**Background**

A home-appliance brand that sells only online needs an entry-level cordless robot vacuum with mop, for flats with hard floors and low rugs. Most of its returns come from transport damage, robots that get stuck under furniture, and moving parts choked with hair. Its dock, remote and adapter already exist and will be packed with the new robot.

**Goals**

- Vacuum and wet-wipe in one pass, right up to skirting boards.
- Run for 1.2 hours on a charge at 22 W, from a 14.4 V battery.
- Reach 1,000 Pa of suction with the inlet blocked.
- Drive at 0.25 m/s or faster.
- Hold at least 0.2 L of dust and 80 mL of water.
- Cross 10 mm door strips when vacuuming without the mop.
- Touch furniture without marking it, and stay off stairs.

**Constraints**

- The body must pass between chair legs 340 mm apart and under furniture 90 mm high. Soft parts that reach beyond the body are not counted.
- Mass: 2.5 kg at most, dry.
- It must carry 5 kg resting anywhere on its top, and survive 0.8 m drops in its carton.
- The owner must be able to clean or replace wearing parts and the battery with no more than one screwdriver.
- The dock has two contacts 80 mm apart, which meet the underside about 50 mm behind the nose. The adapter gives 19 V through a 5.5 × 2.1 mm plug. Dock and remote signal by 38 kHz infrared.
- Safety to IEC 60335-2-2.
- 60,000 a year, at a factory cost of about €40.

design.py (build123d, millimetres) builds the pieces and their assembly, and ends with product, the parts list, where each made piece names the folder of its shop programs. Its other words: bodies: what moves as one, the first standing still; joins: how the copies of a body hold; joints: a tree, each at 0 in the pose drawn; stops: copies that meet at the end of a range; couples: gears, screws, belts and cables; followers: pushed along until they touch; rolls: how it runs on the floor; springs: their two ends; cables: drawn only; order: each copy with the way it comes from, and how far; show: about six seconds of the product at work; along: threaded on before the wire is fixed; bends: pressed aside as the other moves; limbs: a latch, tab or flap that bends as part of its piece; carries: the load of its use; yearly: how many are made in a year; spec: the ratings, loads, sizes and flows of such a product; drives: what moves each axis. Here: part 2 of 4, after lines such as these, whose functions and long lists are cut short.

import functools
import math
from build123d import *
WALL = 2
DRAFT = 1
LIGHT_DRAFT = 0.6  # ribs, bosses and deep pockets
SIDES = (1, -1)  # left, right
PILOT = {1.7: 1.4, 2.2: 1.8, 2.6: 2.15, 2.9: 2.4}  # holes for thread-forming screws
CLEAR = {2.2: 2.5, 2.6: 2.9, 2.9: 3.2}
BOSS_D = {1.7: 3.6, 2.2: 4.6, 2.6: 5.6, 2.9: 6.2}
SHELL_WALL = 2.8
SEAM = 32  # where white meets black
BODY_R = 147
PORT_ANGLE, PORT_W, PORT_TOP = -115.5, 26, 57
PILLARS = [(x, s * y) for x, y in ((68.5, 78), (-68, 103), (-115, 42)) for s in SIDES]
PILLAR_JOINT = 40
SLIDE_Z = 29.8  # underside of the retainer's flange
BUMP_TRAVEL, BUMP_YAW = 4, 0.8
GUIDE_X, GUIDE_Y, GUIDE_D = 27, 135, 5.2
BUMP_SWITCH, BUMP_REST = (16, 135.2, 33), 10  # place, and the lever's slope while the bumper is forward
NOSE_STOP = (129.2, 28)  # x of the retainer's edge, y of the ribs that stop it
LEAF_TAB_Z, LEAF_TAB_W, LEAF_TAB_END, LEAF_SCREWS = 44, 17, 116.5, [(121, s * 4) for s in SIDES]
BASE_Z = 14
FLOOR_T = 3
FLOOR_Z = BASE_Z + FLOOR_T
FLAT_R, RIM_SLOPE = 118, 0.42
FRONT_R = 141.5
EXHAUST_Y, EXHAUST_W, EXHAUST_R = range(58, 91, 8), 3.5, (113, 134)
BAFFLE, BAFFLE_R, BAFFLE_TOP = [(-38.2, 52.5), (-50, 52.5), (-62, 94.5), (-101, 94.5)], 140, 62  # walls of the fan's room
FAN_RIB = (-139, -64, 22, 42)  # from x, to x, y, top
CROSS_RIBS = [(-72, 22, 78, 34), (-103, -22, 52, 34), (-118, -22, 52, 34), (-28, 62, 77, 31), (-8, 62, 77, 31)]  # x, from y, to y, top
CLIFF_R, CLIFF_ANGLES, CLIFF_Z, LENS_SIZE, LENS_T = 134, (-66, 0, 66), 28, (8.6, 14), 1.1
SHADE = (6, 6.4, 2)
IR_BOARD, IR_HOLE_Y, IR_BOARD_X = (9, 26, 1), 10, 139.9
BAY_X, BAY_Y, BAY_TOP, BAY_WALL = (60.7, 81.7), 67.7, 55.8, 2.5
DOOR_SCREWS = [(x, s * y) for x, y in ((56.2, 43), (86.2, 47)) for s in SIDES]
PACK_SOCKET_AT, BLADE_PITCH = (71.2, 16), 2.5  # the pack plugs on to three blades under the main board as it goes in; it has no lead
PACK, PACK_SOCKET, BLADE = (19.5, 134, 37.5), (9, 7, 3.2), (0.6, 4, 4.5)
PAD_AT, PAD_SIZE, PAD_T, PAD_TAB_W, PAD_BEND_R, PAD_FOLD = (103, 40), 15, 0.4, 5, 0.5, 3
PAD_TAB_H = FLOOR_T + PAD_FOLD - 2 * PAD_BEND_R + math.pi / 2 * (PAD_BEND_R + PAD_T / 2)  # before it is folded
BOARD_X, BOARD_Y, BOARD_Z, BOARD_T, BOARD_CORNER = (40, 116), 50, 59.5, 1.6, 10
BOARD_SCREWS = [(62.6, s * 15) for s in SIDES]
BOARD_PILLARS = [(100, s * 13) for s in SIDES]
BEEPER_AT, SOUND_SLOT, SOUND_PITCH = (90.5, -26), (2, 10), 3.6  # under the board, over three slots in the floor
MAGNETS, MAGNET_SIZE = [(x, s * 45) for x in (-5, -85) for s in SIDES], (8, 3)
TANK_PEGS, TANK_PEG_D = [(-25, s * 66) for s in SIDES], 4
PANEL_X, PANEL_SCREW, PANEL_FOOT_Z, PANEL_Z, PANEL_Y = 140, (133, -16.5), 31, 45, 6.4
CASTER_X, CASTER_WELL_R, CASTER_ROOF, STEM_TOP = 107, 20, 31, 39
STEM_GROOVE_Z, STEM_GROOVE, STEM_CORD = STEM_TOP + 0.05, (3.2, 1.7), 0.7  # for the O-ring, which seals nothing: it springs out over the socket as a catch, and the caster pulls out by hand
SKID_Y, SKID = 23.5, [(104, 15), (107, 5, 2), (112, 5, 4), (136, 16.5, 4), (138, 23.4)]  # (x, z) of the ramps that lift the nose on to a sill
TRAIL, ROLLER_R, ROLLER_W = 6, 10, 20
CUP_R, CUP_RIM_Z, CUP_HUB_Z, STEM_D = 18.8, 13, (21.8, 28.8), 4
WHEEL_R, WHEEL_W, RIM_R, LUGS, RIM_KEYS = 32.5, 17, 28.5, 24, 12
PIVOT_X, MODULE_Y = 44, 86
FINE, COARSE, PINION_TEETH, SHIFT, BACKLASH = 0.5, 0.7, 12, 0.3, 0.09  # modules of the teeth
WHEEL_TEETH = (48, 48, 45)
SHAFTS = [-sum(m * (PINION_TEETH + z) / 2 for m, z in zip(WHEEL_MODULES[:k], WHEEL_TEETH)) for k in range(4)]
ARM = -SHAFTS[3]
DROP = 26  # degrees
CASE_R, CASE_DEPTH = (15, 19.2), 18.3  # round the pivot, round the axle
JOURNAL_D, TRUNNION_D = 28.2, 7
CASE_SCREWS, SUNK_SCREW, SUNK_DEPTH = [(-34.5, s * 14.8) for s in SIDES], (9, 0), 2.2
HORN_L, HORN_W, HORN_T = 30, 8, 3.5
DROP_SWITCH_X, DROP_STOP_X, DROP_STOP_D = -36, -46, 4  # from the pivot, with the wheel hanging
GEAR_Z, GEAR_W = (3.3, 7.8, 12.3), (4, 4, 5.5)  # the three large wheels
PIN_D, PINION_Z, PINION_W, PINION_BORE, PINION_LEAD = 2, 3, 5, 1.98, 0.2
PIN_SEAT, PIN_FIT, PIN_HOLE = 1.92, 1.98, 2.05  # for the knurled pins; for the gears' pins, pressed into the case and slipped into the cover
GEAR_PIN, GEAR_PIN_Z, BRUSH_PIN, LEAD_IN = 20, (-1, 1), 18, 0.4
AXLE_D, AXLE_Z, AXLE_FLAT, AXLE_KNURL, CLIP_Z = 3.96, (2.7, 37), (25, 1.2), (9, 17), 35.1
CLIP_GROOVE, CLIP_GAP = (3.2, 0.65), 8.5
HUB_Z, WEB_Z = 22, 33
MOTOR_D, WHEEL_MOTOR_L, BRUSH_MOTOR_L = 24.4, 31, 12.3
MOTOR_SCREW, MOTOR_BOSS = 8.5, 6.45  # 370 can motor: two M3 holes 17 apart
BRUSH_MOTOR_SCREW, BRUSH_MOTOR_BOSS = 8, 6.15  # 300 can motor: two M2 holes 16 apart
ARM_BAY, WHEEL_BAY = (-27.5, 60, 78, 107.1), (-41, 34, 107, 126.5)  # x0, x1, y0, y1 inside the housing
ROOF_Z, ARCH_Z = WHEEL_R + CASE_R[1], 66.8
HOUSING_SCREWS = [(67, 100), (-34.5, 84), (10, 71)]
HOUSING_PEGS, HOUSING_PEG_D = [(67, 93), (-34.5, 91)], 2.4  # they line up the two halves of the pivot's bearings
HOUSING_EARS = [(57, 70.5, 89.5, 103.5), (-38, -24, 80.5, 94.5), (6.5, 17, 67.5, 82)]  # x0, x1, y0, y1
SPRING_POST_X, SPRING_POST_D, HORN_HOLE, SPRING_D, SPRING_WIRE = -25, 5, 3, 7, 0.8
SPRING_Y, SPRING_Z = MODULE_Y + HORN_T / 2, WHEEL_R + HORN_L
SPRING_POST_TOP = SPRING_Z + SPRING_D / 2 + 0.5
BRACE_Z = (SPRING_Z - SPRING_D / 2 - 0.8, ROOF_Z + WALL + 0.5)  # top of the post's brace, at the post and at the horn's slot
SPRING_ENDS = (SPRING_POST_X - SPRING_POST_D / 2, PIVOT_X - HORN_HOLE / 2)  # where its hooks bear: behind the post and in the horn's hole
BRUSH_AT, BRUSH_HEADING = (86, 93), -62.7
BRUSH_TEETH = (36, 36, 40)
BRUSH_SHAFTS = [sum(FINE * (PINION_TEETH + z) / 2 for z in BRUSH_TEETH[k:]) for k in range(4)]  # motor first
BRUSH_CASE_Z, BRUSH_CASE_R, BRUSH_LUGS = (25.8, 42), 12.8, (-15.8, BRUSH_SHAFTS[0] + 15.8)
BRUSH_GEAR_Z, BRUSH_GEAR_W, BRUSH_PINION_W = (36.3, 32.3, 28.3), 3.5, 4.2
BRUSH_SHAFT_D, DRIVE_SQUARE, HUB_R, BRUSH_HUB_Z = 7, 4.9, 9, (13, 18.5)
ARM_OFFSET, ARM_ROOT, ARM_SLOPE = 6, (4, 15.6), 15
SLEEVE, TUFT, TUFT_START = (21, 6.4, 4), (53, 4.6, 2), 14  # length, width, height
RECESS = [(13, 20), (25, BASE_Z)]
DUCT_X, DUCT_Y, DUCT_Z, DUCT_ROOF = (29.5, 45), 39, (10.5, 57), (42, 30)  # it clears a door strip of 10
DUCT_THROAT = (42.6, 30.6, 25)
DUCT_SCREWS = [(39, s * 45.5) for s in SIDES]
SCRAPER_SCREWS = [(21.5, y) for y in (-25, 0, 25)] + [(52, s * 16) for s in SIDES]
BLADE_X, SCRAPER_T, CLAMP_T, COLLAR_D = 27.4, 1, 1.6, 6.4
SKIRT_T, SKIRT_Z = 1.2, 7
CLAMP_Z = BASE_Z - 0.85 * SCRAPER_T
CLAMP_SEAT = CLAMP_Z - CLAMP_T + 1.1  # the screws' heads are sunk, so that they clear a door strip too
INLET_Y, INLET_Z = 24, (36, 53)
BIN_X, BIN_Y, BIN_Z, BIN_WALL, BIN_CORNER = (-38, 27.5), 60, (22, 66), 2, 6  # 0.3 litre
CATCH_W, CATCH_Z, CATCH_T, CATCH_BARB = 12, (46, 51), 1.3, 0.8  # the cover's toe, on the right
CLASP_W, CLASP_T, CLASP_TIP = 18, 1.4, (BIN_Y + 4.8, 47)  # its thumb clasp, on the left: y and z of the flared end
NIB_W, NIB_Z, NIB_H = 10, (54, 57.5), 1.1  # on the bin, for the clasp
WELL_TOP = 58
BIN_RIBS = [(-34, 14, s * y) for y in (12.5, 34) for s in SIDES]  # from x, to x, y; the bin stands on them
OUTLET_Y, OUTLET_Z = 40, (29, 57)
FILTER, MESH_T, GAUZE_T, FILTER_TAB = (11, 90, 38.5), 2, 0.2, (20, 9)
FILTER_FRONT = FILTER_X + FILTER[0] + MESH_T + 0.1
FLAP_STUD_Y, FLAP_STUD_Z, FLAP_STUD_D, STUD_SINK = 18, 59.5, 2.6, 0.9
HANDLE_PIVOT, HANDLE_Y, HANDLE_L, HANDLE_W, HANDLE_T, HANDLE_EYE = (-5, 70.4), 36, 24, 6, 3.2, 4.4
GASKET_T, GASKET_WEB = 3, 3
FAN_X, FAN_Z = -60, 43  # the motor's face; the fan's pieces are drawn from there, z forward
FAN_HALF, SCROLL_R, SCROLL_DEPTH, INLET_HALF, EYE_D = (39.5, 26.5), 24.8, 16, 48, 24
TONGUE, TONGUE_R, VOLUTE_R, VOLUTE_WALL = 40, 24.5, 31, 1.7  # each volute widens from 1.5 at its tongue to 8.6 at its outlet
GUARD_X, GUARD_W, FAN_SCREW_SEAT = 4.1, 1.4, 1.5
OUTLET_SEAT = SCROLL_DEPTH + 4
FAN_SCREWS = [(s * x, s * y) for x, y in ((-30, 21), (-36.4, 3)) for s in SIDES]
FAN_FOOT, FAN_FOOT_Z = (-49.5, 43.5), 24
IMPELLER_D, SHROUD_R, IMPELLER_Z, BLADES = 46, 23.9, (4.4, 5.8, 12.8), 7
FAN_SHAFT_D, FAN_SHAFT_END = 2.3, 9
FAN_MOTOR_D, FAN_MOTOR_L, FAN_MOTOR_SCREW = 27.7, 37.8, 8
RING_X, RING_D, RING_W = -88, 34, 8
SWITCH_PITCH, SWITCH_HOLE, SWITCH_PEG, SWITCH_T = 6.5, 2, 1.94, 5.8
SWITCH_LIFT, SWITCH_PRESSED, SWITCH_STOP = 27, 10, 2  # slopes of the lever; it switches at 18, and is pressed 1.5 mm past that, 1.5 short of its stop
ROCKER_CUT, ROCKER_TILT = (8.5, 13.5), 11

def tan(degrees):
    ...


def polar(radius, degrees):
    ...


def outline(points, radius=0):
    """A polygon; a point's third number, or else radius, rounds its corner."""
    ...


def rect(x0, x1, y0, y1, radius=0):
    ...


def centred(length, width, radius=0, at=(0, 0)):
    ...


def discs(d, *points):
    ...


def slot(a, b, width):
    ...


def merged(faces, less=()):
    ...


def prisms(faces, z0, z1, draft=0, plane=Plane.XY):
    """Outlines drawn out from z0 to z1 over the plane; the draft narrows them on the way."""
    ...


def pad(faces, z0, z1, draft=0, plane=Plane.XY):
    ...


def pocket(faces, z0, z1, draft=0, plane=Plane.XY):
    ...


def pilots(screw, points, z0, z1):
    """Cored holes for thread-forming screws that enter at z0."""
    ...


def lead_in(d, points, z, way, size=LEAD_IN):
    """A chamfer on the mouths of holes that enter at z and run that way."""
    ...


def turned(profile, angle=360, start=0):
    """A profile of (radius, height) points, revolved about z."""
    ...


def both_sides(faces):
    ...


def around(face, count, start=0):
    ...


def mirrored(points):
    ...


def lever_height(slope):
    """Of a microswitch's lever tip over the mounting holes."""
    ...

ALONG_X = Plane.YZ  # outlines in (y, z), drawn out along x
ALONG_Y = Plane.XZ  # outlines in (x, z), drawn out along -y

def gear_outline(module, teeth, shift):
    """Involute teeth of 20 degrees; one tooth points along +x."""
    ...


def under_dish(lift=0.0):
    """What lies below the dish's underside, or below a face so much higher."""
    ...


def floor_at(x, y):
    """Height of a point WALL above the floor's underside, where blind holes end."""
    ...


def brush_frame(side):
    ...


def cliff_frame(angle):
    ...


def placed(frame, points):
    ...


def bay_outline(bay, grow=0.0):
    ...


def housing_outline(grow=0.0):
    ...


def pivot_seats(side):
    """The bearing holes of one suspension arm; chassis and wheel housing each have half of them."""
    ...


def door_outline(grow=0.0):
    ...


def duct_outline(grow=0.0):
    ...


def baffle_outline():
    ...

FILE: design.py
def make_chassis():
    low = BASE_Z + 1  # walls and bosses start inside the floor
    back, front = BODY_R - 0.2, FRONT_R
    rim_z = SLIDE_Z - 0.1
    bosses = [  # place, top, screw
        *[(p, WHEEL_R, 2.6) for p in mirrored(HOUSING_SCREWS)],
        *[(p, BRUSH_CASE_Z[1] - WALL, 2.6) for s in SIDES for p in placed(brush_frame(s), [(x, 0) for x in BRUSH_LUGS])],
        *[(p, CLIFF_Z, 2.2) for a in CLIFF_ANGLES for p in placed(cliff_frame(a), mirrored([(0, IR_HOLE_Y)]))],
        *[(p, FAN_FOOT_Z, 2.6) for p in mirrored([FAN_FOOT])],
        *[(p, PANEL_FOOT_Z, 2.6) for p in placed(Rot(0, 0, PORT_ANGLE), [PANEL_SCREW])]]
    guides = mirrored([(GUIDE_X, GUIDE_Y)])
    switch_pegs, switch_screws = (mirrored([(BUMP_SWITCH[0], BUMP_SWITCH[1] + s * SWITCH_PITCH / 2)]) for s in SIDES)
    stop = NOSE_STOP[0] - BUMP_TRAVEL - 0.05
    (r0, z0), (r1, z1) = RECESS
    with BuildPart() as room:
        pad(discs(2 * back - 8.4), SEAM + 3, BASE_Z, DRAFT)
        pocket(rect(-WALL, 160, -160, 160), SEAM + 3, BASE_Z, -DRAFT)
        pad(discs(2 * front - 3.4), SEAM + 3, BASE_Z, LIGHT_DRAFT)
        add(under_dish(FLOOR_T), mode=Mode.SUBTRACT)
    with BuildPart() as chassis:
        # the dish: full size under the top shell, smaller behind the bumper
        pad(discs(2 * back), SEAM, BASE_Z, DRAFT)
        pocket(rect(0, 160, -160, 160), SEAM, BASE_Z, -DRAFT)
        pad(merged(discs(2 * (BODY_R - SHELL_WALL - 0.25)), rect(-SHELL_WALL - 0.6, 160, -160, 160)), SEAM, SEAM + 2.5)  # lip inside the top shell
        pad(discs(2 * front), rim_z, BASE_Z, LIGHT_DRAFT)
        add(room.part, mode=Mode.SUBTRACT)
        # wells
        add([turned([(0, low), (r1, low), (r1, z1 + FLOOR_T - 0.2), (r0 + 0.4, z0 + WALL), (0, z0 + WALL)]).moved(brush_frame(s)) for s in SIDES])
        pad(both_sides(housing_outline(WALL)), WHEEL_R, low, -LIGHT_DRAFT)
        pad(rect(BAY_X[0] - BAY_WALL, BAY_X[1] + BAY_WALL, -BAY_Y - BAY_WALL, BAY_Y + BAY_WALL, 4.2), low, BAY_TOP, LIGHT_DRAFT)
        pad(discs(2 * (CASTER_WELL_R + WALL), (CASTER_X, 0)), low, CASTER_ROOF, DRAFT)
        with BuildPart():  # the bin's well; duct and fan close its ends
            pad(merged(well_outline(3), well_outline(-0.15)), low, WELL_TOP, LIGHT_DRAFT)
            pocket([rect(0, 40, -DUCT_Y - 1, DUCT_Y + 1), rect(-50, -20, -INLET_HALF - 2, INLET_HALF + 2)], low, WELL_TOP, -LIGHT_DRAFT)
        pad(both_sides(baffle_outline()), low, BAFFLE_TOP, LIGHT_DRAFT)
        pad(merged(discs(2 * BAFFLE_R), [*discs(2 * BAFFLE_R - 6), rect(-90, 150, -150, 150), *both_sides(rect(-150, -80, BAFFLE[-1][1] + 1.9, 150))]), low, BAFFLE_TOP + 1, LIGHT_DRAFT)
        pad(both_sides(rect(*FAN_RIB[:2], FAN_RIB[2] - 1.1, FAN_RIB[2] + 1.1)), low, FAN_RIB[3], LIGHT_DRAFT)
        add([rib for x, y0, y1, top in CROSS_RIBS for rib in prisms(merged(both_sides(rect(x - 1.1, x + 1.1, y0, y1))), low, top, LIGHT_DRAFT)])
        pocket(rect(FAN_X - 0.6, FAN_X + SCROLL_DEPTH + WALL + 0.6, -INLET_HALF - 0.5, INLET_HALF + 0.5), FLOOR_Z - 1, FLOOR_Z)  # seat of the fan
        pad(rect(RING_X - 1.2, RING_X + 1.2, -FAN_RIB[2], FAN_RIB[2]), low, FAN_Z - 8, LIGHT_DRAFT)  # saddle for the fan motor
        pocket(discs(RING_D - 2, (0, FAN_Z)), RING_X - 2, RING_X + 2, plane=ALONG_X)
        # pillars, bosses and posts
        pad(discs(9.8, *PILLARS), low, PILLAR_JOINT, LIGHT_DRAFT)
        add([b for p, top, d in bosses for b in prisms(discs(BOSS_D[d], p), top, low, -LIGHT_DRAFT)])
        pad(discs(3.4, *mirrored(HOUSING_PEGS)), WHEEL_R, low, -LIGHT_DRAFT)
        pad(discs(HOUSING_PEG_D, *mirrored(HOUSING_PEGS)), WHEEL_R, WHEEL_R + 2.5, 4)
        pad(discs(10.4, *DOOR_SCREWS), low, FLOOR_Z + 1)
        pad(discs(BOSS_D[2.6], *DOOR_SCREWS, *SCRAPER_SCREWS), BIN_Z[0], low, -LIGHT_DRAFT)
        pad(merged([rect(x0, x1, y - 1, y + 1) for x0, x1, y in BIN_RIBS] + [rect(x - 1, x + 1, -BIN_Y - 1, BIN_Y + 1) for x in (-26, 6)]), BIN_Z[0], low, -LIGHT_DRAFT)
        pad(discs(BOSS_D[2.6], *BOARD_SCREWS), BOARD_Z, BAY_TOP - 1, -LIGHT_DRAFT)
        pad(discs(7, *BOARD_PILLARS), BOARD_Z, CASTER_ROOF - 1, -LIGHT_DRAFT)
        pad(discs(BOSS_D[2.6], *LEAF_SCREWS), LEAF_TAB_Z, CASTER_ROOF - 1, -LIGHT_DRAFT)
        pad(discs(8, (CASTER_X, 0)), STEM_TOP, CASTER_ROOF - 1, -LIGHT_DRAFT)
        pad(discs(7, *guides), rim_z, low, -LIGHT_DRAFT)
        pad(discs(GUIDE_D, *guides), rim_z, SEAM + 0.25)
        pad(discs(BOSS_D[1.7], *switch_pegs, *switch_screws), BUMP_SWITCH[2], low, -LIGHT_DRAFT)
        pad(discs(SWITCH_PEG, *switch_pegs), BUMP_SWITCH[2], BUMP_SWITCH[2] + 3)
        pad(both_sides(rect(stop - 9, stop, NOSE_STOP[1] - 1, NOSE_STOP[1] + 1)), SEAM, low, -LIGHT_DRAFT)  # take a knock on the bumper's nose
        pad(merged(discs(MAGNET_SIZE[0] + 2.7, *MAGNETS)), low, FLOOR_Z + 1.2)
        pad(rect(PANEL_X - WALL - 1.8, PANEL_X - WALL - 0.2, -5, 12).moved(Rot(0, 0, PORT_ANGLE)), PANEL_FOOT_Z, low, -LIGHT_DRAFT)  # backs the side panel
        add(under_dish(), mode=Mode.SUBTRACT)
        with BuildPart():  # ramps beside the caster
            pad(both_sides(rect(SKID[0][0], SKID[-1][0], SKID_Y - 1.2, SKID_Y + 1.2)), SKID[-1][1], 0, LIGHT_DRAFT)
            add(prisms(outline([*SKID, (FLAT_R, low)]), -30, 30, plane=ALONG_Y), mode=Mode.INTERSECT)
        # rooms that open upward
        pocket(both_sides(housing_outline()), WHEEL_R, BASE_Z - 1, LIGHT_DRAFT)
        add([*pivot_seats(1), *pivot_seats(-1)], mode=Mode.SUBTRACT)
        pad(both_sides(rect(ARM_BAY[0] - 1, ARM_BAY[1] + 1, ARM_BAY[2] - 1, MODULE_Y - 1)), BASE_Z, FLOOR_Z)  # a hanging arm lands here, with its switch
        pocket(discs(MAGNET_SIZE[0] + 0.1, *MAGNETS), low, FLOOR_Z + 2)
        for p, top, d in bosses:
            pilots(d, [p], top, floor_at(*p) - 0.1)
        pilots(2.6, guides, SEAM + 0.25, floor_at(*guides[0]))
        pilots(1.7, switch_screws, BUMP_SWITCH[2], BUMP_SWITCH[2] - 5)
        pilots(2.6, LEAF_SCREWS, LEAF_TAB_Z, CASTER_ROOF)
        # rooms that open downward
        add([turned([(0, z1), (r1, z1), (r0, z0), (0, z0)]).moved(brush_frame(s)) for s in SIDES], mode=Mode.SUBTRACT)
        pocket(rect(*BAY_X, -BAY_Y, BAY_Y, 1.75), BASE_Z, BAY_TOP - WALL, LIGHT_DRAFT)
        pocket(door_outline(0.26), BASE_Z, BASE_Z + WALL)
        pocket(discs(2 * CASTER_WELL_R, (CASTER_X, 0)), BASE_Z, CASTER_ROOF - WALL, DRAFT)
        pocket(discs(4.4, *BOARD_PILLARS), CASTER_ROOF - WALL, BAY_TOP - WALL, LIGHT_DRAFT)
        pocket(discs(6.6, *PILLARS), BASE_Z, PILLAR_JOINT - WALL, LIGHT_DRAFT)
        pocket(discs(PILOT[2.6], *DOOR_SCREWS, *SCRAPER_SCREWS), BASE_Z, BIN_Z[0])
        pad([slot(p, (BAY_X[0] + 1.2, p[1]), BOSS_D[2.6]) for p in BOARD_SCREWS], BAY_TOP - 1, BAY_TOP - 3.4)  # keeps these screws blind, beside the pack's round top
        pilots(2.6, BOARD_SCREWS, BOARD_Z, BOARD_Z - 6)
        # through holes
        pilots(2.6, BOARD_PILLARS, BOARD_Z, BAY_TOP - WALL)
        pocket([centred(*SOUND_SLOT, 0.9, (BEEPER_AT[0] + k * SOUND_PITCH, BEEPER_AT[1])) for k in (-1, 0, 1)], BASE_Z, FLOOR_Z)
        pocket(discs(CLEAR[2.9], *PILLARS), PILLAR_JOINT - WALL, PILLAR_JOINT)
        pocket(discs(STEM_D + 0.25, (CASTER_X, 0)), CASTER_ROOF - WALL, STEM_TOP)
        lead_in(STEM_D + 0.25, [(CASTER_X, 0)], CASTER_ROOF - WALL, 1, 0.6)
        lead_in(STEM_D + 0.25, [(CASTER_X, 0)], STEM_TOP, -1, 0.25)
        pocket(discs(BRUSH_SHAFT_D + 2, *mirrored([BRUSH_AT])), z0, z0 + WALL)
        pocket([duct_outline(0.2), *discs(CLEAR[2.6], *DUCT_SCREWS), *discs(TANK_PEG_D + 0.4, *TANK_PEGS)], BASE_Z, FLOOR_Z)
        pocket(centred(PACK_SOCKET[0] + 1, PACK_SOCKET[1] + 1, 1, PACK_SOCKET_AT), BAY_TOP - WALL, BAY_TOP)
        pocket([centred(1.1, PAD_TAB_W + 0.3, at=(PAD_AT[0] + way * (PAD_SIZE / 2 + 0.45), s * PAD_AT[1])) for s in SIDES for way in SIDES], BASE_Z, FLOOR_Z + 0.5)
        pocket([centred(LENS_SIZE[0] + 0.4, LENS_SIZE[1] + 0.4, 1.2).moved(cliff_frame(a)) for a in CLIFF_ANGLES], BASE_Z, CLIFF_Z)
        pocket(both_sides([slot(*[(-math.sqrt(r * r - y * y), y) for r in EXHAUST_R], EXHAUST_W) for y in EXHAUST_Y]), BASE_Z, CLIFF_Z)
    return chassis.part


def make_battery_door():
    with BuildPart() as door:
        pad(door_outline(), BASE_Z, BASE_Z + WALL)
        pocket(discs(CLEAR[2.6], *DOOR_SCREWS), BASE_Z, BASE_Z + WALL)
    return door.part


def make_charging_pad(folded=True):
    """Two tabs pass through the floor and are folded over inside it.."""
    t, r, x = PAD_T, PAD_BEND_R, PAD_SIZE / 2 + PAD_BEND_R
    if folded:
        tip = [(x + t, FLOOR_T + t, r + t), (x - PAD_FOLD, FLOOR_T + t), (x - PAD_FOLD, FLOOR_T), (x, FLOOR_T, r)]
    else:
        tip = [(x + t, PAD_TAB_H), (x, PAD_TAB_H)]
    tab = outline([(x - 2, -t), (x + t, -t, r + t), *tip, (x, 0, r), (x - 2, 0)])
    with BuildPart() as contact:
        pad(centred(PAD_SIZE - 0.6, PAD_SIZE, 1.5), -t, 0)
        pad([tab, tab.mirror(Plane.YZ)], -PAD_TAB_W / 2, PAD_TAB_W / 2, plane=ALONG_Y)
    return contact.part


def make_cliff_lens():
    with BuildPart() as lens:
        pad(centred(LENS_SIZE[0], IR_BOARD[1], 1), 0, LENS_T)
        pad(centred(*LENS_SIZE, 1), 0, -6.5, DRAFT)
        pocket(centred(LENS_SIZE[0] - 2.3, LENS_SIZE[1] - 2.3, 0.5), LENS_T, -5.2, DRAFT)
        pocket(discs(CLEAR[2.2], *mirrored([(0, IR_HOLE_Y)])), 0, LENS_T)
    return lens.part


def make_sensor_shade():
    with BuildPart() as shade:
        pad(centred(*SHADE[:2], 0.5), 0, SHADE[2])
    return shade.part


def make_side_panel():
    """Drawn with x pointing out through the shell's opening."""
    sx, sy = PANEL_SCREW
    w = PORT_W / 2 + 0.5
    with BuildPart() as panel:
        pad(rect(-20, 15.5, 27.5, PORT_TOP + 2, 1), PANEL_X - WALL, PANEL_X, plane=ALONG_X)
        pad(merged(rect(-w - 1.4, w + 1.4, SEAM + 3, PORT_TOP + 1.8), rect(-w, w, SEAM, PORT_TOP + 0.3)), PANEL_X, PANEL_X + 2.2, plane=ALONG_X)
        pad(rect(-20, sy + 3.5, PANEL_FOOT_Z, PANEL_FOOT_Z + WALL), PANEL_X - WALL, sx - 3.5, LIGHT_DRAFT, ALONG_X)  # foot
        pocket(merged([*discs(CLEAR[2.6], PANEL_SCREW), outline([(sx, sy - 1.45), (sx, sy + 1.45), (sx - 4, sy + 1.55), (sx - 4, sy - 1.55)])]), PANEL_FOOT_Z - 1, PANEL_FOOT_Z + 3)
        pocket([centred(ROCKER_CUT[0], ROCKER_CUT[1] + 0.2, at=(PANEL_Y, PANEL_Z)), *discs(8.2, (-PANEL_Y, PANEL_Z))], PANEL_X - WALL, PANEL_X, plane=ALONG_X)
    return panel.part


# Caster

def make_caster_cup():
    roof, y = CUP_HUB_Z[0] + 3, ROLLER_W / 2 + 0.3
    with BuildPart() as cup:
        add(turned([(0, roof), (CUP_R - 0.3, roof, 2.5), (CUP_R, CUP_RIM_Z), (CUP_R - 1.7, CUP_RIM_Z), (CUP_R - 2, roof - 1.8, 1), (0, roof - 1.8)]))
        pad(discs(8), roof, CUP_HUB_Z[1], DRAFT)
        pad(discs(8), roof - 1, CUP_HUB_Z[0])
        fork = merged([*discs(7, (-TRAIL, ROLLER_R)), outline([(-TRAIL - 3.5, ROLLER_R), (-TRAIL + 3.5, ROLLER_R), (3, roof - 1), (-TRAIL - 3.9, roof - 1)])])
        for s in SIDES:
            with BuildPart():
                pad(rect(-15, 8, s * (y - 0.2), s * (y + 2.4)), roof - 1, ROLLER_R - 4, LIGHT_DRAFT)
                add(prisms(fork, -20, 20, plane=ALONG_Y), mode=Mode.INTERSECT)
        pocket(discs(STEM_D - 0.05), CUP_HUB_Z[0], CUP_HUB_Z[1])
        pocket(discs(PIN_SEAT, (-TRAIL, ROLLER_R)), -14, 14, plane=ALONG_Y)
    return cup.part


def make_caster_roller():
    w, end, bore = ROLLER_W / 2, 8, PIN_D / 2 + 0.11
    with BuildPart() as roller:
        with BuildSketch(Plane.XZ):
            with BuildLine():
                ThreePointArc((end, 0.5 - w), (ROLLER_R, 0), (end, w - 0.5))
                half = [(end - 1.4, w - 0.5), (end - 1.6, 1), (2.8, 1), (2.6, w), (bore + 0.11, w)]
                Polyline((end, w - 0.5), *half, (bore, 0), *[(r, -z) for r, z in half[::-1]], (end, 0.5 - w))
            make_face()
        revolve(axis=Axis.Z)
    return roller.part


def clip_groove(z):
    """For a retaining washer DIN 6799 3.2."""
    pocket(merged(discs(8), discs(CLIP_GROOVE[0])), z, z + CLIP_GROOVE[1])


def stem_profile():
    z0, z1, r = CUP_HUB_Z[0], STEM_GROOVE_Z + 3, STEM_D / 2
    return [(0, z0 - 1.4), (3.1, z0 - 1.4), (3.4, z0 - 1.1), (3.4, z0), (r, z0), (r, z1 - 0.4), (r - 0.4, z1), (0, z1)]


def make_caster_stem():
    with BuildPart() as stem:
        add(turned(stem_profile()))
        pocket(merged(discs(8), discs(STEM_GROOVE[0])), STEM_GROOVE_Z, STEM_GROOVE_Z + STEM_GROOVE[1])
    return stem.part


# Wheel modules

def case_outline(inset=0.0):
    (a, b), lean = (r - inset for r in CASE_R), math.degrees(math.asin((CASE_R[1] - CASE_R[0]) / ARM))
    (ax, ay), (bx, by) = polar(a, 90 - lean), polar(b, 90 - lean)
    with BuildSketch() as sketch:
        with BuildLine():
            ThreePointArc((ax, -ay), (a, 0), (ax, ay))
            Line((ax, ay), (bx - ARM, by))
            ThreePointArc((bx - ARM, by), (-ARM - b, 0), (bx - ARM, -by))
            Line((bx - ARM, -by), (ax, -ay))
        make_face()
    return sketch.face()


def landing(x, height, side=-1):
    """On a gear case: the place that stands so high over the chassis's floor when the wheel hangs."""
    return Rot(0, 0, side * DROP) * Pos(x, side * (WHEEL_R - FLOOR_Z - height))


def drop_switch_frame(side=-1):
    return landing(DROP_SWITCH_X, lever_height(SWITCH_PRESSED), side) * Rot(0, 0, 180)


@functools.cache
def make_right_gear_case():
    axle, pins = (SHAFTS[3], 0), [(x, 0) for x in SHAFTS[1:3]]
    switch_peg, switch_screw = placed(drop_switch_frame(), [(s * SWITCH_PITCH / 2, 0) for s in SIDES])
    sleeve = ARM_BAY[2] + 0.3 - MODULE_Y
    with BuildPart() as case:
        pad(case_outline(), 0, CASE_DEPTH, LIGHT_DRAFT)
        pad(merged([rect(-HORN_W / 2, HORN_W / 2, 13.5, HORN_L), *discs(HORN_W, (0, HORN_L))]), 0, HORN_T, LIGHT_DRAFT)
        pad(discs(2 * CASE_R[0] - 0.2), 0, sleeve, LIGHT_DRAFT)
        pad(discs(JOURNAL_D), sleeve, sleeve - 2.8)
        pocket(discs(MOTOR_D + 0.3), 0, sleeve - 2.8, -LIGHT_DRAFT)
        pocket(case_outline(WALL + 0.1), WALL, CASE_DEPTH, -LIGHT_DRAFT)
        pad(discs(11.6, axle), WALL, 7, DRAFT)
        pad(discs(4.4, pins[0]), WALL, GEAR_Z[0] - 0.15)
        pad(discs(4.4, pins[0]), 0, GEAR_PIN_Z[0] - 1.4)
        pad(discs(4.6, pins[1]), WALL, GEAR_Z[1] - 0.15, LIGHT_DRAFT)
        pad(discs(BOSS_D[2.2] - 0.2, *CASE_SCREWS), CASE_DEPTH, WALL, -LIGHT_DRAFT)
        pad(discs(BOSS_D[2.2], SUNK_SCREW), CASE_DEPTH - SUNK_DEPTH, WALL, -LIGHT_DRAFT)
        pad(discs(SWITCH_PEG, switch_peg), 0, -3)
        pad(discs(BOSS_D[1.7], switch_screw), WALL, 6.2, LIGHT_DRAFT)
        pad(discs(DROP_STOP_D)[0].moved(landing(DROP_STOP_X, DROP_STOP_D / 2)), 0, -5, LIGHT_DRAFT)  # ends the drop
        pilots(1.7, [switch_screw], 0, 5)
        pocket(discs(8, axle), 3, 7)
        lead_in(8, [axle], 7, -1)
        pocket(discs(5, axle), 1.5, 3)
        for pin, floor, z in zip(pins, GEAR_PIN_Z, GEAR_Z):
            pocket(discs(PIN_FIT, pin), floor, CASE_DEPTH)
            lead_in(PIN_FIT, [pin], z - 0.15, -1, 0.3)
        pocket(discs(PILOT[2.2] + 0.1, *CASE_SCREWS, SUNK_SCREW), CASE_DEPTH, CASE_DEPTH - 8, LIGHT_DRAFT)  # wider pilots for glass-filled plastic
        pocket([*discs(MOTOR_BOSS + 0.15), *discs(3.3, *mirrored([(0, MOTOR_SCREW)])), *discs(HORN_HOLE, (0, HORN_L))], 0, HORN_T)
        lead_in(MOTOR_BOSS + 0.15, [(0, 0)], 0, 1, 0.3)
    return case.part


def make_left_gear_case():
    with BuildPart() as case:
        add(mirror(make_right_gear_case(), Plane.XZ, mode=Mode.PRIVATE))
    return case.part


def make_gear_cover():
    z0, z1 = CASE_DEPTH, CASE_DEPTH + WALL
    axle, pins = (SHAFTS[3], 0), [(x, 0) for x in SHAFTS[1:3]]
    with BuildPart() as cover:
        pad(case_outline(0.2), z0, z1)
        pad(merged(case_outline(WALL + 0.1), [case_outline(WALL + 1.1), *discs(8, *CASE_SCREWS), rect(4, 20, -5, 5), rect(-80, -37, -30, 30)]), z0, z0 - 1.2)  # lap inside the case
        pad(discs(11.8, axle), z1, z0 + 6, DRAFT)
        pad(discs(9), z1, z1 + 0.5)
        pad(discs(TRUNNION_D), z1, z1 + 3.4)
        pad(discs(4.6, pins[0]), z0, GEAR_Z[2] - 0.15, LIGHT_DRAFT)
        pad(discs(5.6, pins[1]), z1, GEAR_PIN_Z[1] + GEAR_PIN + 1.4)  # takes the loaded end of the second pin
        pad(discs(7.2, SUNK_SCREW), z0, z0 - SUNK_DEPTH)
        pocket(discs(3.4), z0, z1 + 2)
        pocket(discs(4.7, SUNK_SCREW), z1, z1 - SUNK_DEPTH)
        pocket(discs(8, axle), z0, z0 + 4)
        pocket(discs(4.6, axle), z0, z0 + 6)
        lead_in(8, [axle], z0, 1)
        for pin, floor, z in zip(pins, GEAR_PIN_Z, (GEAR_Z[2] - 0.15, z0)):
            pocket(discs(PIN_HOLE, pin), 0, floor + GEAR_PIN + 0.2)
            lead_in(PIN_HOLE, [pin], z, 1)
        pocket(discs(CLEAR[2.2], *CASE_SCREWS, SUNK_SCREW), 0, z1)
    return cover.part


def compound_gear(teeth, width, pinion_module, pinion_width):
    """A wheel on z = 0 with a pinion on top of it."""
    with BuildPart() as gear:
        pad(gear_outline(FINE, teeth, -SHIFT), 0, width)
        pad(gear_outline(pinion_module, PINION_TEETH, SHIFT), width, width + pinion_width)
        pocket(merged(discs(FINE * teeth - 5), discs(5.4)), 0, width - 1.8)
        pocket(discs(PIN_D + 0.2), 0, width + pinion_width)
    return gear.part


def make_first_gear():
    return compound_gear(WHEEL_TEETH[0], GEAR_W[0], FINE, GEAR_Z[2] - 0.3 - GEAR_Z[0] - GEAR_W[0])


def make_second_gear():
    return compound_gear(WHEEL_TEETH[1], GEAR_W[1], COARSE, CASE_DEPTH - 0.2 - GEAR_Z[1] - GEAR_W[1])


def make_axle_gear():
    z0, z1 = GEAR_Z[2], GEAR_Z[2] + GEAR_W[2]
    with BuildPart() as gear:
        pad(gear_outline(COARSE, WHEEL_TEETH[2], -SHIFT), z0, z1)
        pocket(merged(discs(25), discs(8)), z0, z1 - 2.2, DRAFT)
        pad(discs(8), z0, 7.15, LIGHT_DRAFT)
        pad(discs(7), z1, CASE_DEPTH - 0.15)
        pocket(discs(AXLE_D - 0.06), 7, CASE_DEPTH)
        lead_in(AXLE_D - 0.06, [(0, 0)], CASE_DEPTH - 0.15, -1)
    return gear.part


def make_motor_pinion():
    with BuildPart() as pinion:
        pad(gear_outline(FINE, PINION_TEETH, SHIFT), 0, PINION_W)
        pocket(discs(PINION_BORE), 0, PINION_W)
        chamfer(pinion.edges().filter_by(GeomType.CIRCLE).sort_by_distance((0, 0, 0))[0], PINION_LEAD)
    return pinion.part


def axle_profile():
    (z0, z1), r = AXLE_Z, AXLE_D / 2
    return [(0, z0), (r - 0.3, z0), (r, z0 + 0.3), (r, z1 - 0.3), (r - 0.3, z1), (0, z1)]


def make_axle():
    with BuildPart() as axle:
        add(turned(axle_profile()))
        clip_groove(CLIP_Z)
        pocket(rect(AXLE_FLAT[1], 3, -3, 3), AXLE_FLAT[0], AXLE_Z[1])
    return axle.part


def rim_bead(grow=0.0):
    """The ring that keeps the tyre on its hub."""
    z, r = WEB_Z + WALL / 2, RIM_R + 0.6 + grow
    return turned([(RIM_R - 1, z - 1.6 - grow), (r, z - 0.5 - grow), (r, z + 0.5 + grow), (RIM_R - 1, z + 1.6 + grow)], start=15)


def rim_keys(grow=0.0):
    """They drive the tyre."""
    return around(rect(RIM_R - 1, RIM_R + 0.9 + grow, -1 - grow, 1 + grow), RIM_KEYS)


def make_wheel_hub():
    z0, z1, web = HUB_Z, HUB_Z + WHEEL_W, WEB_Z + WALL
    with BuildPart() as hub:
        add(turned([(RIM_R - 0.2, z0), (RIM_R, web - 1), (RIM_R - 0.1, z1), (RIM_R - 1.8, z1), (RIM_R - 2, web), (0, web), (0, AXLE_FLAT[0] + 0.1),
                    (4.2, AXLE_FLAT[0] + 0.1), (4.4, WEB_Z), (RIM_R - 2, WEB_Z), (RIM_R - 1.8, z0)]))
        add(rim_bead())
        pad(rim_keys(), web - 1, z0 + 1, LIGHT_DRAFT)
        pad(rim_keys(), web - 1, z1 - 1, LIGHT_DRAFT)
        pad(around(rect(3.5, RIM_R - 1, -0.65, 0.65), 6), WEB_Z, WEB_Z - 6, LIGHT_DRAFT)
        pad(merged(discs(14), [*discs(11.4), rect(-8, 0, -CLIP_GAP / 2, CLIP_GAP / 2)]), web, web + 2.8)  # guards the clip, which goes in through the gap
        pocket(merged(discs(AXLE_D + 0.1), rect(AXLE_FLAT[1] + 0.05, 3, -3, 3)), z0, z1)
        lead_in(AXLE_D + 0.1, [(0, 0)], AXLE_FLAT[0] + 0.1, 1, 0.3)
    return hub.part


def make_tyre():
    z0, mid, z1 = HUB_Z, HUB_Z + WHEEL_W / 2, HUB_Z + WHEEL_W
    groove = outline([(WHEEL_R - 1.5, -1.2), (WHEEL_R + 1, -1.9), (WHEEL_R + 1, 1.9), (WHEEL_R - 1.5, 1.2)])
    with BuildPart() as tyre:
        add(turned([(RIM_R - 0.3, z0), (WHEEL_R - 0.6, z0), (WHEEL_R, z0 + 0.6), (WHEEL_R, z1 - 0.6), (WHEEL_R - 0.6, z1), (RIM_R - 0.3, z1)]))
        pocket(around(groove, LUGS, 90 / LUGS), mid, z0)
        pocket(around(groove, LUGS, -90 / LUGS), mid, z1)
        pocket(rim_keys(0.05), z0, z1)
        add(rim_bead(0.05), mode=Mode.SUBTRACT)
    return tyre.part


def housing_body(grow):
    """The wheel housing's outside (grow = WALL) or the room in it (grow = 0), for the left side."""
    with BuildPart() as body:
        pad(bay_outline(WHEEL_BAY, grow), WHEEL_R, ARCH_Z + grow, LIGHT_DRAFT)
        fillet(body.edges().filter_by(Axis.Y).group_by(Axis.Z)[-1], 27 + grow)
        arch, tunnel = body.part, prisms(bay_outline(ARM_BAY, grow), WHEEL_R, ROOF_Z + grow, LIGHT_DRAFT)[0]
        add([tunnel, *(Pos(0, -1) * arch & Pos(0, 1) * tunnel).solids()])  # no wall between the two
    return body.part


def lead_notch(side):
    """In the wheel housing's inner wall, for the drop switch's lead."""
    notch = outline([(20, WHEEL_R - 1), (26, WHEEL_R - 1), (25.7, WHEEL_R + 9, 2), (20.3, WHEEL_R + 9, 2)])
    return prisms(notch, -side * (ARM_BAY[2] - 3), -side * (ARM_BAY[2] + 1), plane=ALONG_Y)


@functools.cache
def make_left_wheel_housing():
    roof = ROOF_Z + WALL
    end = PIVOT_X - HORN_W / 2 / math.cos(math.radians(DROP)) - (roof - WHEEL_R) * tan(DROP) - 0.8
    with BuildPart() as housing:
        add(housing_body(WALL))
        pad([rect(*ear, 3) for ear in HOUSING_EARS], WHEEL_R, WHEEL_R + WALL)
        add(housing_body(0), mode=Mode.SUBTRACT)
        add(pivot_seats(1), mode=Mode.SUBTRACT)
        pad(discs(SPRING_POST_D, (SPRING_POST_X, SPRING_Y)), SPRING_POST_TOP, roof, -DRAFT)
        with BuildPart():  # braces the post, and falls away under the spring, which dips with the horn
            pad([rect(SPRING_POST_X + 1.6, end - 2, SPRING_Y - 0.9, SPRING_Y + 0.9)], roof, BRACE_Z[0], DRAFT)
            add(prisms(outline([(SPRING_POST_X, roof), (end, roof), (end, BRACE_Z[1]), (SPRING_POST_X, BRACE_Z[0])]), -ARM_BAY[2], -ARM_BAY[3], plane=ALONG_Y), mode=Mode.INTERSECT)
        pilots(2.6, [(SPRING_POST_X, SPRING_Y)], SPRING_POST_TOP, roof)
        pocket(rect(end, PIVOT_X + HORN_W / 2 + 0.6, MODULE_Y - 0.8, MODULE_Y + HORN_T + 0.8), ROOF_Z, roof)  # the horn's slot
        pocket([*discs(CLEAR[2.6], *HOUSING_SCREWS), *discs(HOUSING_PEG_D + 0.2, *HOUSING_PEGS)], WHEEL_R, WHEEL_R + WALL)
        add(lead_notch(1), mode=Mode.SUBTRACT)
    return housing.part


def make_right_wheel_housing():
    with BuildPart() as housing:
        add(mirror(make_left_wheel_housing(), Plane.XZ, mode=Mode.PRIVATE))
    return housing.part


def make_suspension_spring():
    with BuildPart() as spring:
        pad(merged(discs(SPRING_D), discs(SPRING_D - 2 * SPRING_WIRE)), 0, SPRING_ENDS[1] - SPRING_ENDS[0])
    return spring.part


# Side brushes

def brush_case_outline(inset=0.0):
    return slot((0, 0), (BRUSH_SHAFTS[0], 0), 2 * (BRUSH_CASE_R - inset))


def brush_lug_outline():
    return merged([brush_case_outline(), slot(*[(x, 0) for x in BRUSH_LUGS], 6.4)])


def make_brush_case():
    z0, z1 = BRUSH_CASE_Z
    pins = [(x, 0) for x in BRUSH_SHAFTS[1:3]]
    with BuildPart() as case:
        pad(brush_case_outline(), z1 - WALL, z0, LIGHT_DRAFT)
        pad(brush_lug_outline(), z1 - WALL, z1)
        pocket(brush_case_outline(1.6), z1, z0 + WALL, LIGHT_DRAFT)
        pad(discs(4.5, pins[0]), z0 + WALL, BRUSH_GEAR_Z[0] - BRUSH_PINION_W - 0.15, LIGHT_DRAFT)
        pad(discs(4.4, pins[1]), z0 + WALL, BRUSH_GEAR_Z[1] - BRUSH_PINION_W - 0.15)
        pad(discs(4.6, *pins), z0, z0 - 2.2)
        pocket(discs(PIN_FIT, *pins), z0 - 1, z1)
        for pin, z in zip(pins, BRUSH_GEAR_Z):
            lead_in(PIN_FIT, [pin], z - BRUSH_PINION_W - 0.15, -1, 0.3)
        pocket([*discs(BRUSH_SHAFT_D + 0.25), *discs(CLEAR[2.6], *[(x, 0) for x in BRUSH_LUGS])], z0, z1)
    return case.part


def make_brush_cover():
    z0, z1 = BRUSH_CASE_Z[1], BRUSH_CASE_Z[1] + WALL
    motor, pins = (BRUSH_SHAFTS[0], 0), [(x, 0) for x in BRUSH_SHAFTS[1:3]]
    with BuildPart() as cover:
        pad(brush_lug_outline(), z0, z1)
        pad(merged(brush_case_outline(1.75), [brush_case_outline(2.75), centred(8, 30, at=motor)]), z0, z0 - 1.2)  # lap inside the case
        pad(discs(4.4, pins[0]), z0, BRUSH_GEAR_Z[0] + BRUSH_GEAR_W + 0.15)
        pad(discs(4.5, pins[1]), z0, BRUSH_GEAR_Z[1] + BRUSH_GEAR_W + 0.15, LIGHT_DRAFT)
        pad(discs(2.8), z0, z0 - 3)  # steadies the brush shaft
        pocket(discs(PIN_HOLE, *pins), BRUSH_CASE_Z[0], z0 + 1)
        for pin, z in zip(pins, BRUSH_GEAR_Z):
            lead_in(PIN_HOLE, [pin], z + BRUSH_GEAR_W + 0.15, 1)
        pocket([*discs(BRUSH_MOTOR_BOSS + 0.15, motor), *discs(2.3, *mirrored([(motor[0], BRUSH_MOTOR_SCREW)])), *discs(CLEAR[2.6], *[(x, 0) for x in BRUSH_LUGS])], z0, z1)
    return cover.part


def make_brush_gear():
    return compound_gear(BRUSH_TEETH[0], BRUSH_GEAR_W, FINE, BRUSH_PINION_W)


def hexagon(across):
    return outline([polar(across / math.sqrt(3), 60 * k) for k in range(6)])

def make_brush_shaft():
    z0, z1, top = BRUSH_GEAR_Z[2], BRUSH_GEAR_Z[2] + BRUSH_GEAR_W, BRUSH_CASE_Z[1] - 0.2
    with BuildPart() as shaft:
        pad(gear_outline(FINE, BRUSH_TEETH[2], -SHIFT), z0, z1)
        pocket(merged(discs(15.5), discs(6.2)), z1, z0 + 1.8)
        pad(discs(6.2), z1, top, LIGHT_DRAFT)
        pad(discs(10), z0, BRUSH_CASE_Z[0] + WALL + 0.1)
        pad(discs(BRUSH_SHAFT_D), z0, BRUSH_HUB_Z[1], LIGHT_DRAFT)
        pad(centred(DRIVE_SQUARE, DRIVE_SQUARE, 0.3), BRUSH_HUB_Z[1], BRUSH_HUB_Z[1] - 2.6)
        pocket(discs(3.05), top, BRUSH_HUB_Z[1] + 4, LIGHT_DRAFT)
        pocket(discs(PILOT[2.2]), BRUSH_HUB_Z[0], z0)
    return shaft.part


def arm_frames(side):
    """Along each of the three arms, which trail a little and slope down to the floor."""
    return [Rot(0, 0, 120 * k) * Pos(ARM_ROOT[0], -side * ARM_OFFSET, ARM_ROOT[1]) * Rot(0, ARM_SLOPE, 0) for k in range(3)]


@functools.cache
def make_right_brush_hub():
    z0, z1 = BRUSH_HUB_Z
    with BuildPart() as hub:
        add(turned([(0, z0), (HUB_R + 0.4, z0, 1), (HUB_R + 0.6, ARM_ROOT[1] - 1), (HUB_R + 0.2, z1, 1.5), (0, z1)]))
        for frame in arm_frames(-1):
            pad(centred(*SLEEVE[1:], 0.8), -1, SLEEVE[0], plane=Plane(frame * ALONG_X.location))
            pocket(centred(*TUFT[1:]), TUFT_START, SLEEVE[0], plane=Plane(frame * ALONG_X.location))
        pocket(merged(discs(14.6), discs(10.4)), z1, z0 + 2, DRAFT)
        pocket(centred(DRIVE_SQUARE + 0.1, DRIVE_SQUARE + 0.1, 0.3), z1, z1 - 2.6)
        pocket(discs(5), z0, z0 + 1.4)
        pocket(discs(CLEAR[2.2]), z0, z1)
    return hub.part


def make_left_brush_hub():
    with BuildPart() as hub:
        add(mirror(make_right_brush_hub(), Plane.XZ, mode=Mode.PRIVATE))
    return hub.part


# Air path: duct, scraper, bin and fan

def make_duct():
    (x0, x1), (z0, z1), (roof_x, roof_y), (neck_x, neck_y, neck_z) = DUCT_X, DUCT_Z, DUCT_ROOF, DUCT_THROAT
    wall = 1.8

    def funnel(*sections):
        return Solid.make_loft([face.outer_wire().moved(Pos(0, 0, z)) for face, z in sections], ruled=True)

    with BuildPart() as duct:
        add(funnel((rect(x0, x1 - 0.15, 0.15 - DUCT_Y, DUCT_Y - 0.15), z0), (duct_outline(), FLOOR_Z), (rect(x0, neck_x, -neck_y, neck_y), neck_z), (rect(x0, roof_x, -roof_y, roof_y), z1)))
        pad(discs(BOSS_D[2.6], *DUCT_SCREWS), FLOOR_Z, FLOOR_Z + 8, LIGHT_DRAFT)
        pad(both_sides(rect(DUCT_SCREWS[0][0] - 0.9, DUCT_SCREWS[0][0] + 0.9, neck_y, DUCT_SCREWS[0][1])), FLOOR_Z, FLOOR_Z + 6, LIGHT_DRAFT)
        add(funnel((duct_outline(-wall + 0.15), z0), (duct_outline(-wall), FLOOR_Z - 0.8), (rect(x0 + wall + 0.1, neck_x - wall, wall - neck_y, neck_y - wall), neck_z - 0.8),
                   (rect(x0 + wall + 0.45, roof_x - wall + 0.2, wall - roof_y - 0.2, roof_y - wall + 0.2), z1 - wall)), mode=Mode.SUBTRACT)
        pocket(rect(-INLET_Y, INLET_Y, *INLET_Z, 3), x0, x0 + 4, plane=ALONG_X)
        pocket(discs(PILOT[2.6], *DUCT_SCREWS), FLOOR_Z, FLOOR_Z + 8)
    return duct.part


def clamp_outline():
    """Round the mouth, and clear of the battery door's ears."""
    half = [(17, 42, 4), (26, 51, 4), (52, 51, 3), (52, 36), (57, 31)]
    return outline(half + [(x, -y, *rest) for x, y, *rest in half[::-1]])


def make_scraper():
    flange = BASE_Z - SCRAPER_T
    with BuildPart() as scraper:
        pad(merged(clamp_outline(), duct_outline(0.4)), BASE_Z, flange)
        pad(merged(duct_outline(0.4 + SKIRT_T), [duct_outline(0.4), rect(0, DUCT_X[0] + 0.5, -60, 60)]), flange, SKIRT_Z, DRAFT)  # the skirt, round the mouth's front and sides
        pad(rect(BLADE_X, BLADE_X + 1.4, -DUCT_Y - 2, DUCT_Y + 2), flange, 0.6, DRAFT)  # the blade
        pocket(discs(COLLAR_D + 0.4, *SCRAPER_SCREWS, *DUCT_SCREWS), flange, BASE_Z)
    return scraper.part


def make_scraper_clamp():
    z = CLAMP_Z
    with BuildPart() as clamp:
        pad(merged(clamp_outline(), rect(BLADE_X - 0.5, DUCT_X[1] + 2.4, -DUCT_Y - 2.4, DUCT_Y + 2.4)), z, z - CLAMP_T)
        pad(discs(COLLAR_D, *SCRAPER_SCREWS, *DUCT_SCREWS), z, BASE_Z)  # the screws clamp through these, and squeeze the scraper by 15%
        pocket(discs(CLEAR[2.6], *SCRAPER_SCREWS, *DUCT_SCREWS), z - CLAMP_T, BASE_Z)
        pocket(discs(5.5, *SCRAPER_SCREWS, *DUCT_SCREWS), z - CLAMP_T, CLAMP_SEAT)
    return clamp.part


def bin_outline(inset=0.0):
    return rect(BIN_X[0] + inset, BIN_X[1] - inset, inset - BIN_Y, BIN_Y - inset, BIN_CORNER - inset)


def well_outline(gap):
    """Round the bin and its clasp."""
    x, half = HANDLE_PIVOT[0], CLASP_W / 2 + 0.5 + gap
    return merged([bin_outline(-gap), rect(x - half, x + half, 0, CLASP_TIP[0] + 0.5 + gap, 1.5 + gap)])[0]


def catch_window():
    return rect(HANDLE_PIVOT[0] - CATCH_W / 2 - 0.5, HANDLE_PIVOT[0] + CATCH_W / 2 + 0.5, CATCH_Z[0] - 0.5, CATCH_Z[1] + 0.2)


def stud_seats():
    return prisms(discs(FLAP_STUD_D + 1.6, *[(s * FLAP_STUD_Y, FLAP_STUD_Z) for s in SIDES]), FLAP.position.X + BIN_WALL - STUD_SINK, BIN_X[1] + 4, plane=ALONG_X)


def make_dust_bin():
    (x0, x1), (z0, z1) = BIN_X, BIN_Z
    front, y = FILTER_FRONT, FILTER[1] / 2 + 0.5
    with BuildPart() as tub:
        pad(bin_outline(), z1, z0, LIGHT_DRAFT)
        chamfer(tub.edges().group_by(Axis.Z)[0], 1.2)  # leads it in past the gaskets
        pocket(bin_outline(BIN_WALL), z1, z0 + BIN_WALL, LIGHT_DRAFT)
        guide = outline([(x0 + 1, y), (front, y), (front, y - 2.5), (front + 2.1, y - 2.5), (front + 2.1, y + 2.1), (x0 + 1, y + 2.1)])
        pad(both_sides(guide), z0 + 1, z1 - 4, 0.55)  # the filters slide down between these
        pocket([rect(-INLET_Y, INLET_Y, *INLET_Z, 3), *discs(FLAP_STUD_D, *[(s * FLAP_STUD_Y, FLAP_STUD_Z) for s in SIDES])], x1 - 4, x1, plane=ALONG_X)
        pocket(rect(-OUTLET_Y, OUTLET_Y, *OUTLET_Z, 3), x0, x0 + 4, plane=ALONG_X)
        add(stud_seats(), mode=Mode.SUBTRACT)  # the flap's studs lie under the face
        pocket(catch_window(), 0, BIN_Y, plane=ALONG_Y)
        nib = outline([(BIN_Y - 1, NIB_Z[0]), (BIN_Y + NIB_H, NIB_Z[0]), (BIN_Y + NIB_H, NIB_Z[0] + 0.8), (BIN_Y - 0.2, NIB_Z[1]), (BIN_Y - 1, NIB_Z[1])])
        pad(nib, HANDLE_PIVOT[0] - NIB_W / 2, HANDLE_PIVOT[0] + NIB_W / 2, plane=ALONG_X)
    return tub.part


def clasp_back():
    """(y, z) of the clasp's inner face, from its root to its flared end."""
    return [(BIN_Y + 0.2, BIN_Z[1]), (BIN_Y + 0.4, NIB_Z[0] - 3.4), (CLASP_TIP[0] - 1, CLASP_TIP[1])]


def make_bin_cover():
    z, (px, pz), face = BIN_Z[1], HANDLE_PIVOT, BIN_Y - BIN_WALL - 0.3
    with BuildPart() as cover:
        pad(bin_outline(), z, z + BIN_WALL)
        chamfer(cover.edges().group_by(Axis.Z)[-1], 0.6)
        pad(merged(bin_outline(BIN_WALL + 0.15), bin_outline(BIN_WALL + 1.3)), z, z - 3)
        pad(both_sides(rect(BIN_X[0] + BIN_WALL + 1, FILTER_FRONT + 1, 20, 21.4)), z, z - 3)  # hold the filters down
        wedge = outline([(FILTER_FRONT, z), (FILTER_FRONT + 0.05, z - 5), (FILTER_FRONT + 1.6, z - 9), (FILTER_FRONT + 3.4, z - 9), (FILTER_FRONT + 3.6, z)])
        for s in SIDES:  # and draw their top on to the gasket
            with BuildPart():
                pad(rect(FILTER_FRONT - 1, FILTER_FRONT + 5, s * 19.9, s * 21.5), z, z - 9, DRAFT)
                add(prisms(wedge, -30, 30, plane=ALONG_Y), mode=Mode.INTERSECT)
        key = sum(BIN_X) - FILTER_FRONT + 4  # turned round, these land on the filters' guides
        pad(both_sides(rect(key - 0.8, key + 0.8, FILTER[1] / 2 - 1, FILTER[1] / 2 + 4)), z, z - 9, DRAFT)
        # a thumb flicks the clasp off its nib and lifts; the toe at the other end then tips out of its window
        pad(rect(px - CATCH_W / 2 - 2, px + CATCH_W / 2 + 2, -face - 0.1, CATCH_T + 0.2 - face), z, CATCH_Z[0] - 2, 0.5)
        barb = outline([(face - 0.5, CATCH_Z[0]), (face + CATCH_BARB, CATCH_Z[1] - 1.5), (face + CATCH_BARB, CATCH_Z[1]), (face - 0.5, CATCH_Z[1])])
        pad(barb.mirror(Plane.YZ), px - CATCH_W / 2, px + CATCH_W / 2, plane=ALONG_X)
        root, knee, tip = clasp_back()
        clasp = outline([(BIN_Y - 2, z), root, knee, tip, (CLASP_TIP[0], tip[1] + 1), (knee[0] + CLASP_T, knee[1] + 0.6), (root[0] + CLASP_T, z + BIN_WALL, 1), (BIN_Y - 2, z + BIN_WALL)])
        pad(clasp, px - CLASP_W / 2, px + CLASP_W / 2, plane=ALONG_X)
        pocket(rect(px - NIB_W / 2 - 0.3, px + NIB_W / 2 + 0.3, NIB_Z[0] - 0.15, z - 3), -root[0], -CLASP_TIP[0], plane=ALONG_Y)
        for s in SIDES:
            pad(merged([*discs(4.2, HANDLE_PIVOT), rect(px - 2.1, px + 2.1, z + 1, pz)]), s * (HANDLE_Y - 3.2), s * (HANDLE_Y - 0.2), plane=ALONG_Y)
        pocket(discs(PIN_SEAT, HANDLE_PIVOT), -BIN_Y, BIN_Y, plane=ALONG_Y)
    return cover.part


def make_bin_handle():
    """Drawn about its pivot, folded back."""
    y, out, t = HANDLE_Y, HANDLE_Y + HANDLE_W, HANDLE_T / 2
    with BuildPart() as handle:
        pad(merged(outline([(0, -out), (0, out), (-HANDLE_L, out, 10), (-HANDLE_L, -out, 10)]), outline([(1, -y), (1, y), (HANDLE_W - HANDLE_L, y, 4), (HANDLE_W - HANDLE_L, -y, 4)])), -t, t)
        for s in SIDES:
            pad(discs(HANDLE_EYE), s * y, s * out, plane=ALONG_Y)
        pocket(discs(PIN_D + 0.2), -out, out, plane=ALONG_Y)
    return handle.part


def make_check_flap():
    """Drawn from the inner face of the bin's wall, at the height of its studs."""
    r, drop = FLAP_STUD_D / 2, FLAP_STUD_Z - INLET_Z[0] + 2
    neck = BIN_WALL - STUD_SINK + 0.05
    stud = turned([(0, 0), (r, 0), (r, neck), (r + 0.5, neck), (r - 0.3, neck + 0.7), (0, neck + 0.7)])
    with BuildPart() as flap:
        pad(rect(-INLET_Y - 2, INLET_Y + 2, -drop, 2.8, 2), 0, -0.8, plane=ALONG_X)
        add([stud.moved(Pos(0, s * FLAP_STUD_Y) * Rot(0, 90, 0)) for s in SIDES])
    return flap.part


def make_mesh_filter():
    """The frame that carries the gauze; a finger lifts it by the tab."""
    _, width, height = FILTER
    with BuildPart() as frame:
        pad(centred(width, height, 1), 0, MESH_T)
        chamfer(frame.edges().filter_by(Axis.X).group_by(Axis.Y)[0].sort_by(Axis.Z)[0], 0.8)  # leads it in beside the HEPA element
        with BuildSketch():
            with GridLocations(20.5, 1, 4, 1):
                RectangleRounded(18.5, height - 11, 1.5)
        extrude(amount=MESH_T, mode=Mode.SUBTRACT)
        pad(rect(-FILTER_TAB[0] / 2, FILTER_TAB[0] / 2, height / 2 - 1.8, height / 2), MESH_T, MESH_T + FILTER_TAB[1], DRAFT)
    return frame.part


def gasket(half, z0, z1, web=GASKET_WEB):
    with BuildPart() as ring:
        pad(merged(centred(2 * (half + web), z1 - z0 + 2 * web, 3 + web), centred(2 * half, z1 - z0, 3)), 0, GASKET_T)
    return ring.part


def make_inlet_gasket():
    return gasket(INLET_Y, *INLET_Z)


def make_outlet_gasket():
    return gasket(OUTLET_Y, *OUTLET_Z)


def volute():
    """One of the scroll's two walls, for air that turns anticlockwise: from its tongue over the impeller and ever wider to the outlet at -x.
    The vane behind the tongue turns the other volute's air out at +x."""
    t, x1, centre = VOLUTE_WALL, FAN_HALF[0], (0, SCROLL_R - VOLUTE_R)
    tongue, back, heel = polar(TONGUE_R, TONGUE), polar(TONGUE_R + 1.2, TONGUE - 1), (30, SCROLL_R)
    with BuildSketch() as wall:
        with BuildLine():
            RadiusArc(tongue, (0, SCROLL_R), -SCROLL_R)
            CenterArc(centre, VOLUTE_R, 90, 90)
            CenterArc(centre, VOLUTE_R + t, 90, 90)
            Line((-VOLUTE_R, centre[1]), (-VOLUTE_R - t, centre[1]))
            Line(tongue, back)
            RadiusArc(back, heel, 10)
            Polyline(heel, (x1, SCROLL_R), (x1, SCROLL_R + t), (0, SCROLL_R + t))
        make_face()
        add(merged(rect(8, 26, 15, SCROLL_R), [*discs(2 * (SCROLL_R + t)), *discs(2 * (10 + t), (heel[0] - 0.3, heel[1] - 10))]), mode=Mode.SUBTRACT)  # cored out
    return wall.face()


def make_fan_scroll():
    with BuildPart() as scroll:
        pad(centred(2 * FAN_HALF[0], 2 * FAN_HALF[1]), 0, WALL)
        pad(around(volute(), 2), WALL, SCROLL_DEPTH, LIGHT_DRAFT)
        pocket(slot((-FAN_MOTOR_SCREW, 0), (FAN_MOTOR_SCREW, 0), 5.6), FAN_SCREW_SEAT, WALL)
        pocket([*discs(10.2), *discs(2.8, *[(s * FAN_MOTOR_SCREW, 0) for s in SIDES]), *discs(CLEAR[2.6], *FAN_SCREWS)], 0, WALL)
    return scroll.part


def make_fan_inlet():
    z0, z1 = SCROLL_DEPTH, SCROLL_DEPTH + WALL
    height, foot = OUTLET_Z[1] - OUTLET_Z[0], FAN_FOOT_Z - FAN_Z
    screw = FAN_FOOT[0] - FAN_X
    with BuildPart() as inlet:
        pad(centred(2 * INLET_HALF, 2 * FAN_HALF[1], 2), z0, z1)
        pad(merged(centred(2 * OUTLET_Y + 6, height + 6, 6), centred(2 * OUTLET_Y, height, 3)), z1, OUTLET_SEAT)  # seat of the gasket
        pad(discs(BOSS_D[2.6], *FAN_SCREWS), z0, WALL, LIGHT_DRAFT)
        for s in SIDES:
            x = s * FAN_FOOT[1]
            pad(rect(x - 4, x + 4, foot, foot + WALL), z0, screw - 3.5, LIGHT_DRAFT)
            pocket(merged([*discs(CLEAR[2.6], (x, screw)), outline([(x - 1.45, screw), (x + 1.45, screw), (x + 1.55, screw - 4), (x - 1.55, screw - 4)])]), -foot + 1, -foot - 3, plane=ALONG_Y)
        pocket(merged(discs(EYE_D), [centred(GUARD_W, 2 * EYE_D, at=(s * GUARD_X, 0)) for s in SIDES]), z0, z1)  # two bars keep fingers out
        pilots(2.6, FAN_SCREWS, WALL, z0)
    return inlet.part


def make_impeller():
    """It turns anticlockwise about +z; the blades' tips trail."""
    z0, z1, z2 = IMPELLER_Z
    eye, middle, r = EYE_D / 2, 17.5, IMPELLER_D / 2
    with BuildSketch() as blade:
        with BuildLine():
            ThreePointArc(polar(eye + 1.3, -8), polar(middle, -33), polar(r - 0.2, -53))
            ThreePointArc(polar(eye, -12), polar(middle, -41.5), polar(r - 1.5, -55))
            Line(polar(eye + 1.3, -8), polar(eye, -12))
            Line(polar(r - 0.2, -53), polar(r - 1.5, -55))
        make_face()
    with BuildPart() as impeller:
        add(turned([(0, 3), (3, 3), (3.1, z0), (r, z0), (r, z1), (3.6, z1), (2.6, FAN_SHAFT_END + 1.2, 1), (0, FAN_SHAFT_END + 1.2)]))
        pad(around(blade.face(), BLADES), z1, z2, DRAFT)
        pocket(discs(FAN_SHAFT_D - 0.02), 3, FAN_SHAFT_END)  # it is pressed on until the shaft's end stops it
        lead_in(FAN_SHAFT_D - 0.02, [(0, 0)], 3, 1, 0.3)
    return impeller.part


def make_impeller_shroud():
    """Its lip centres it on the blades' tips."""
    z, r, eye = IMPELLER_Z[2], IMPELLER_D / 2, EYE_D / 2
    with BuildPart() as shroud:
        add(turned([(eye, z), (r - 0.15, z), (r - 0.1, z - 0.8), (SHROUD_R, z - 0.8), (SHROUD_R, z + 1.2), (eye + 1.2, z + 1.2, 0.8), (eye + 1.2, SCROLL_DEPTH - 0.6), (eye, SCROLL_DEPTH - 0.6)]))
    return shroud.part
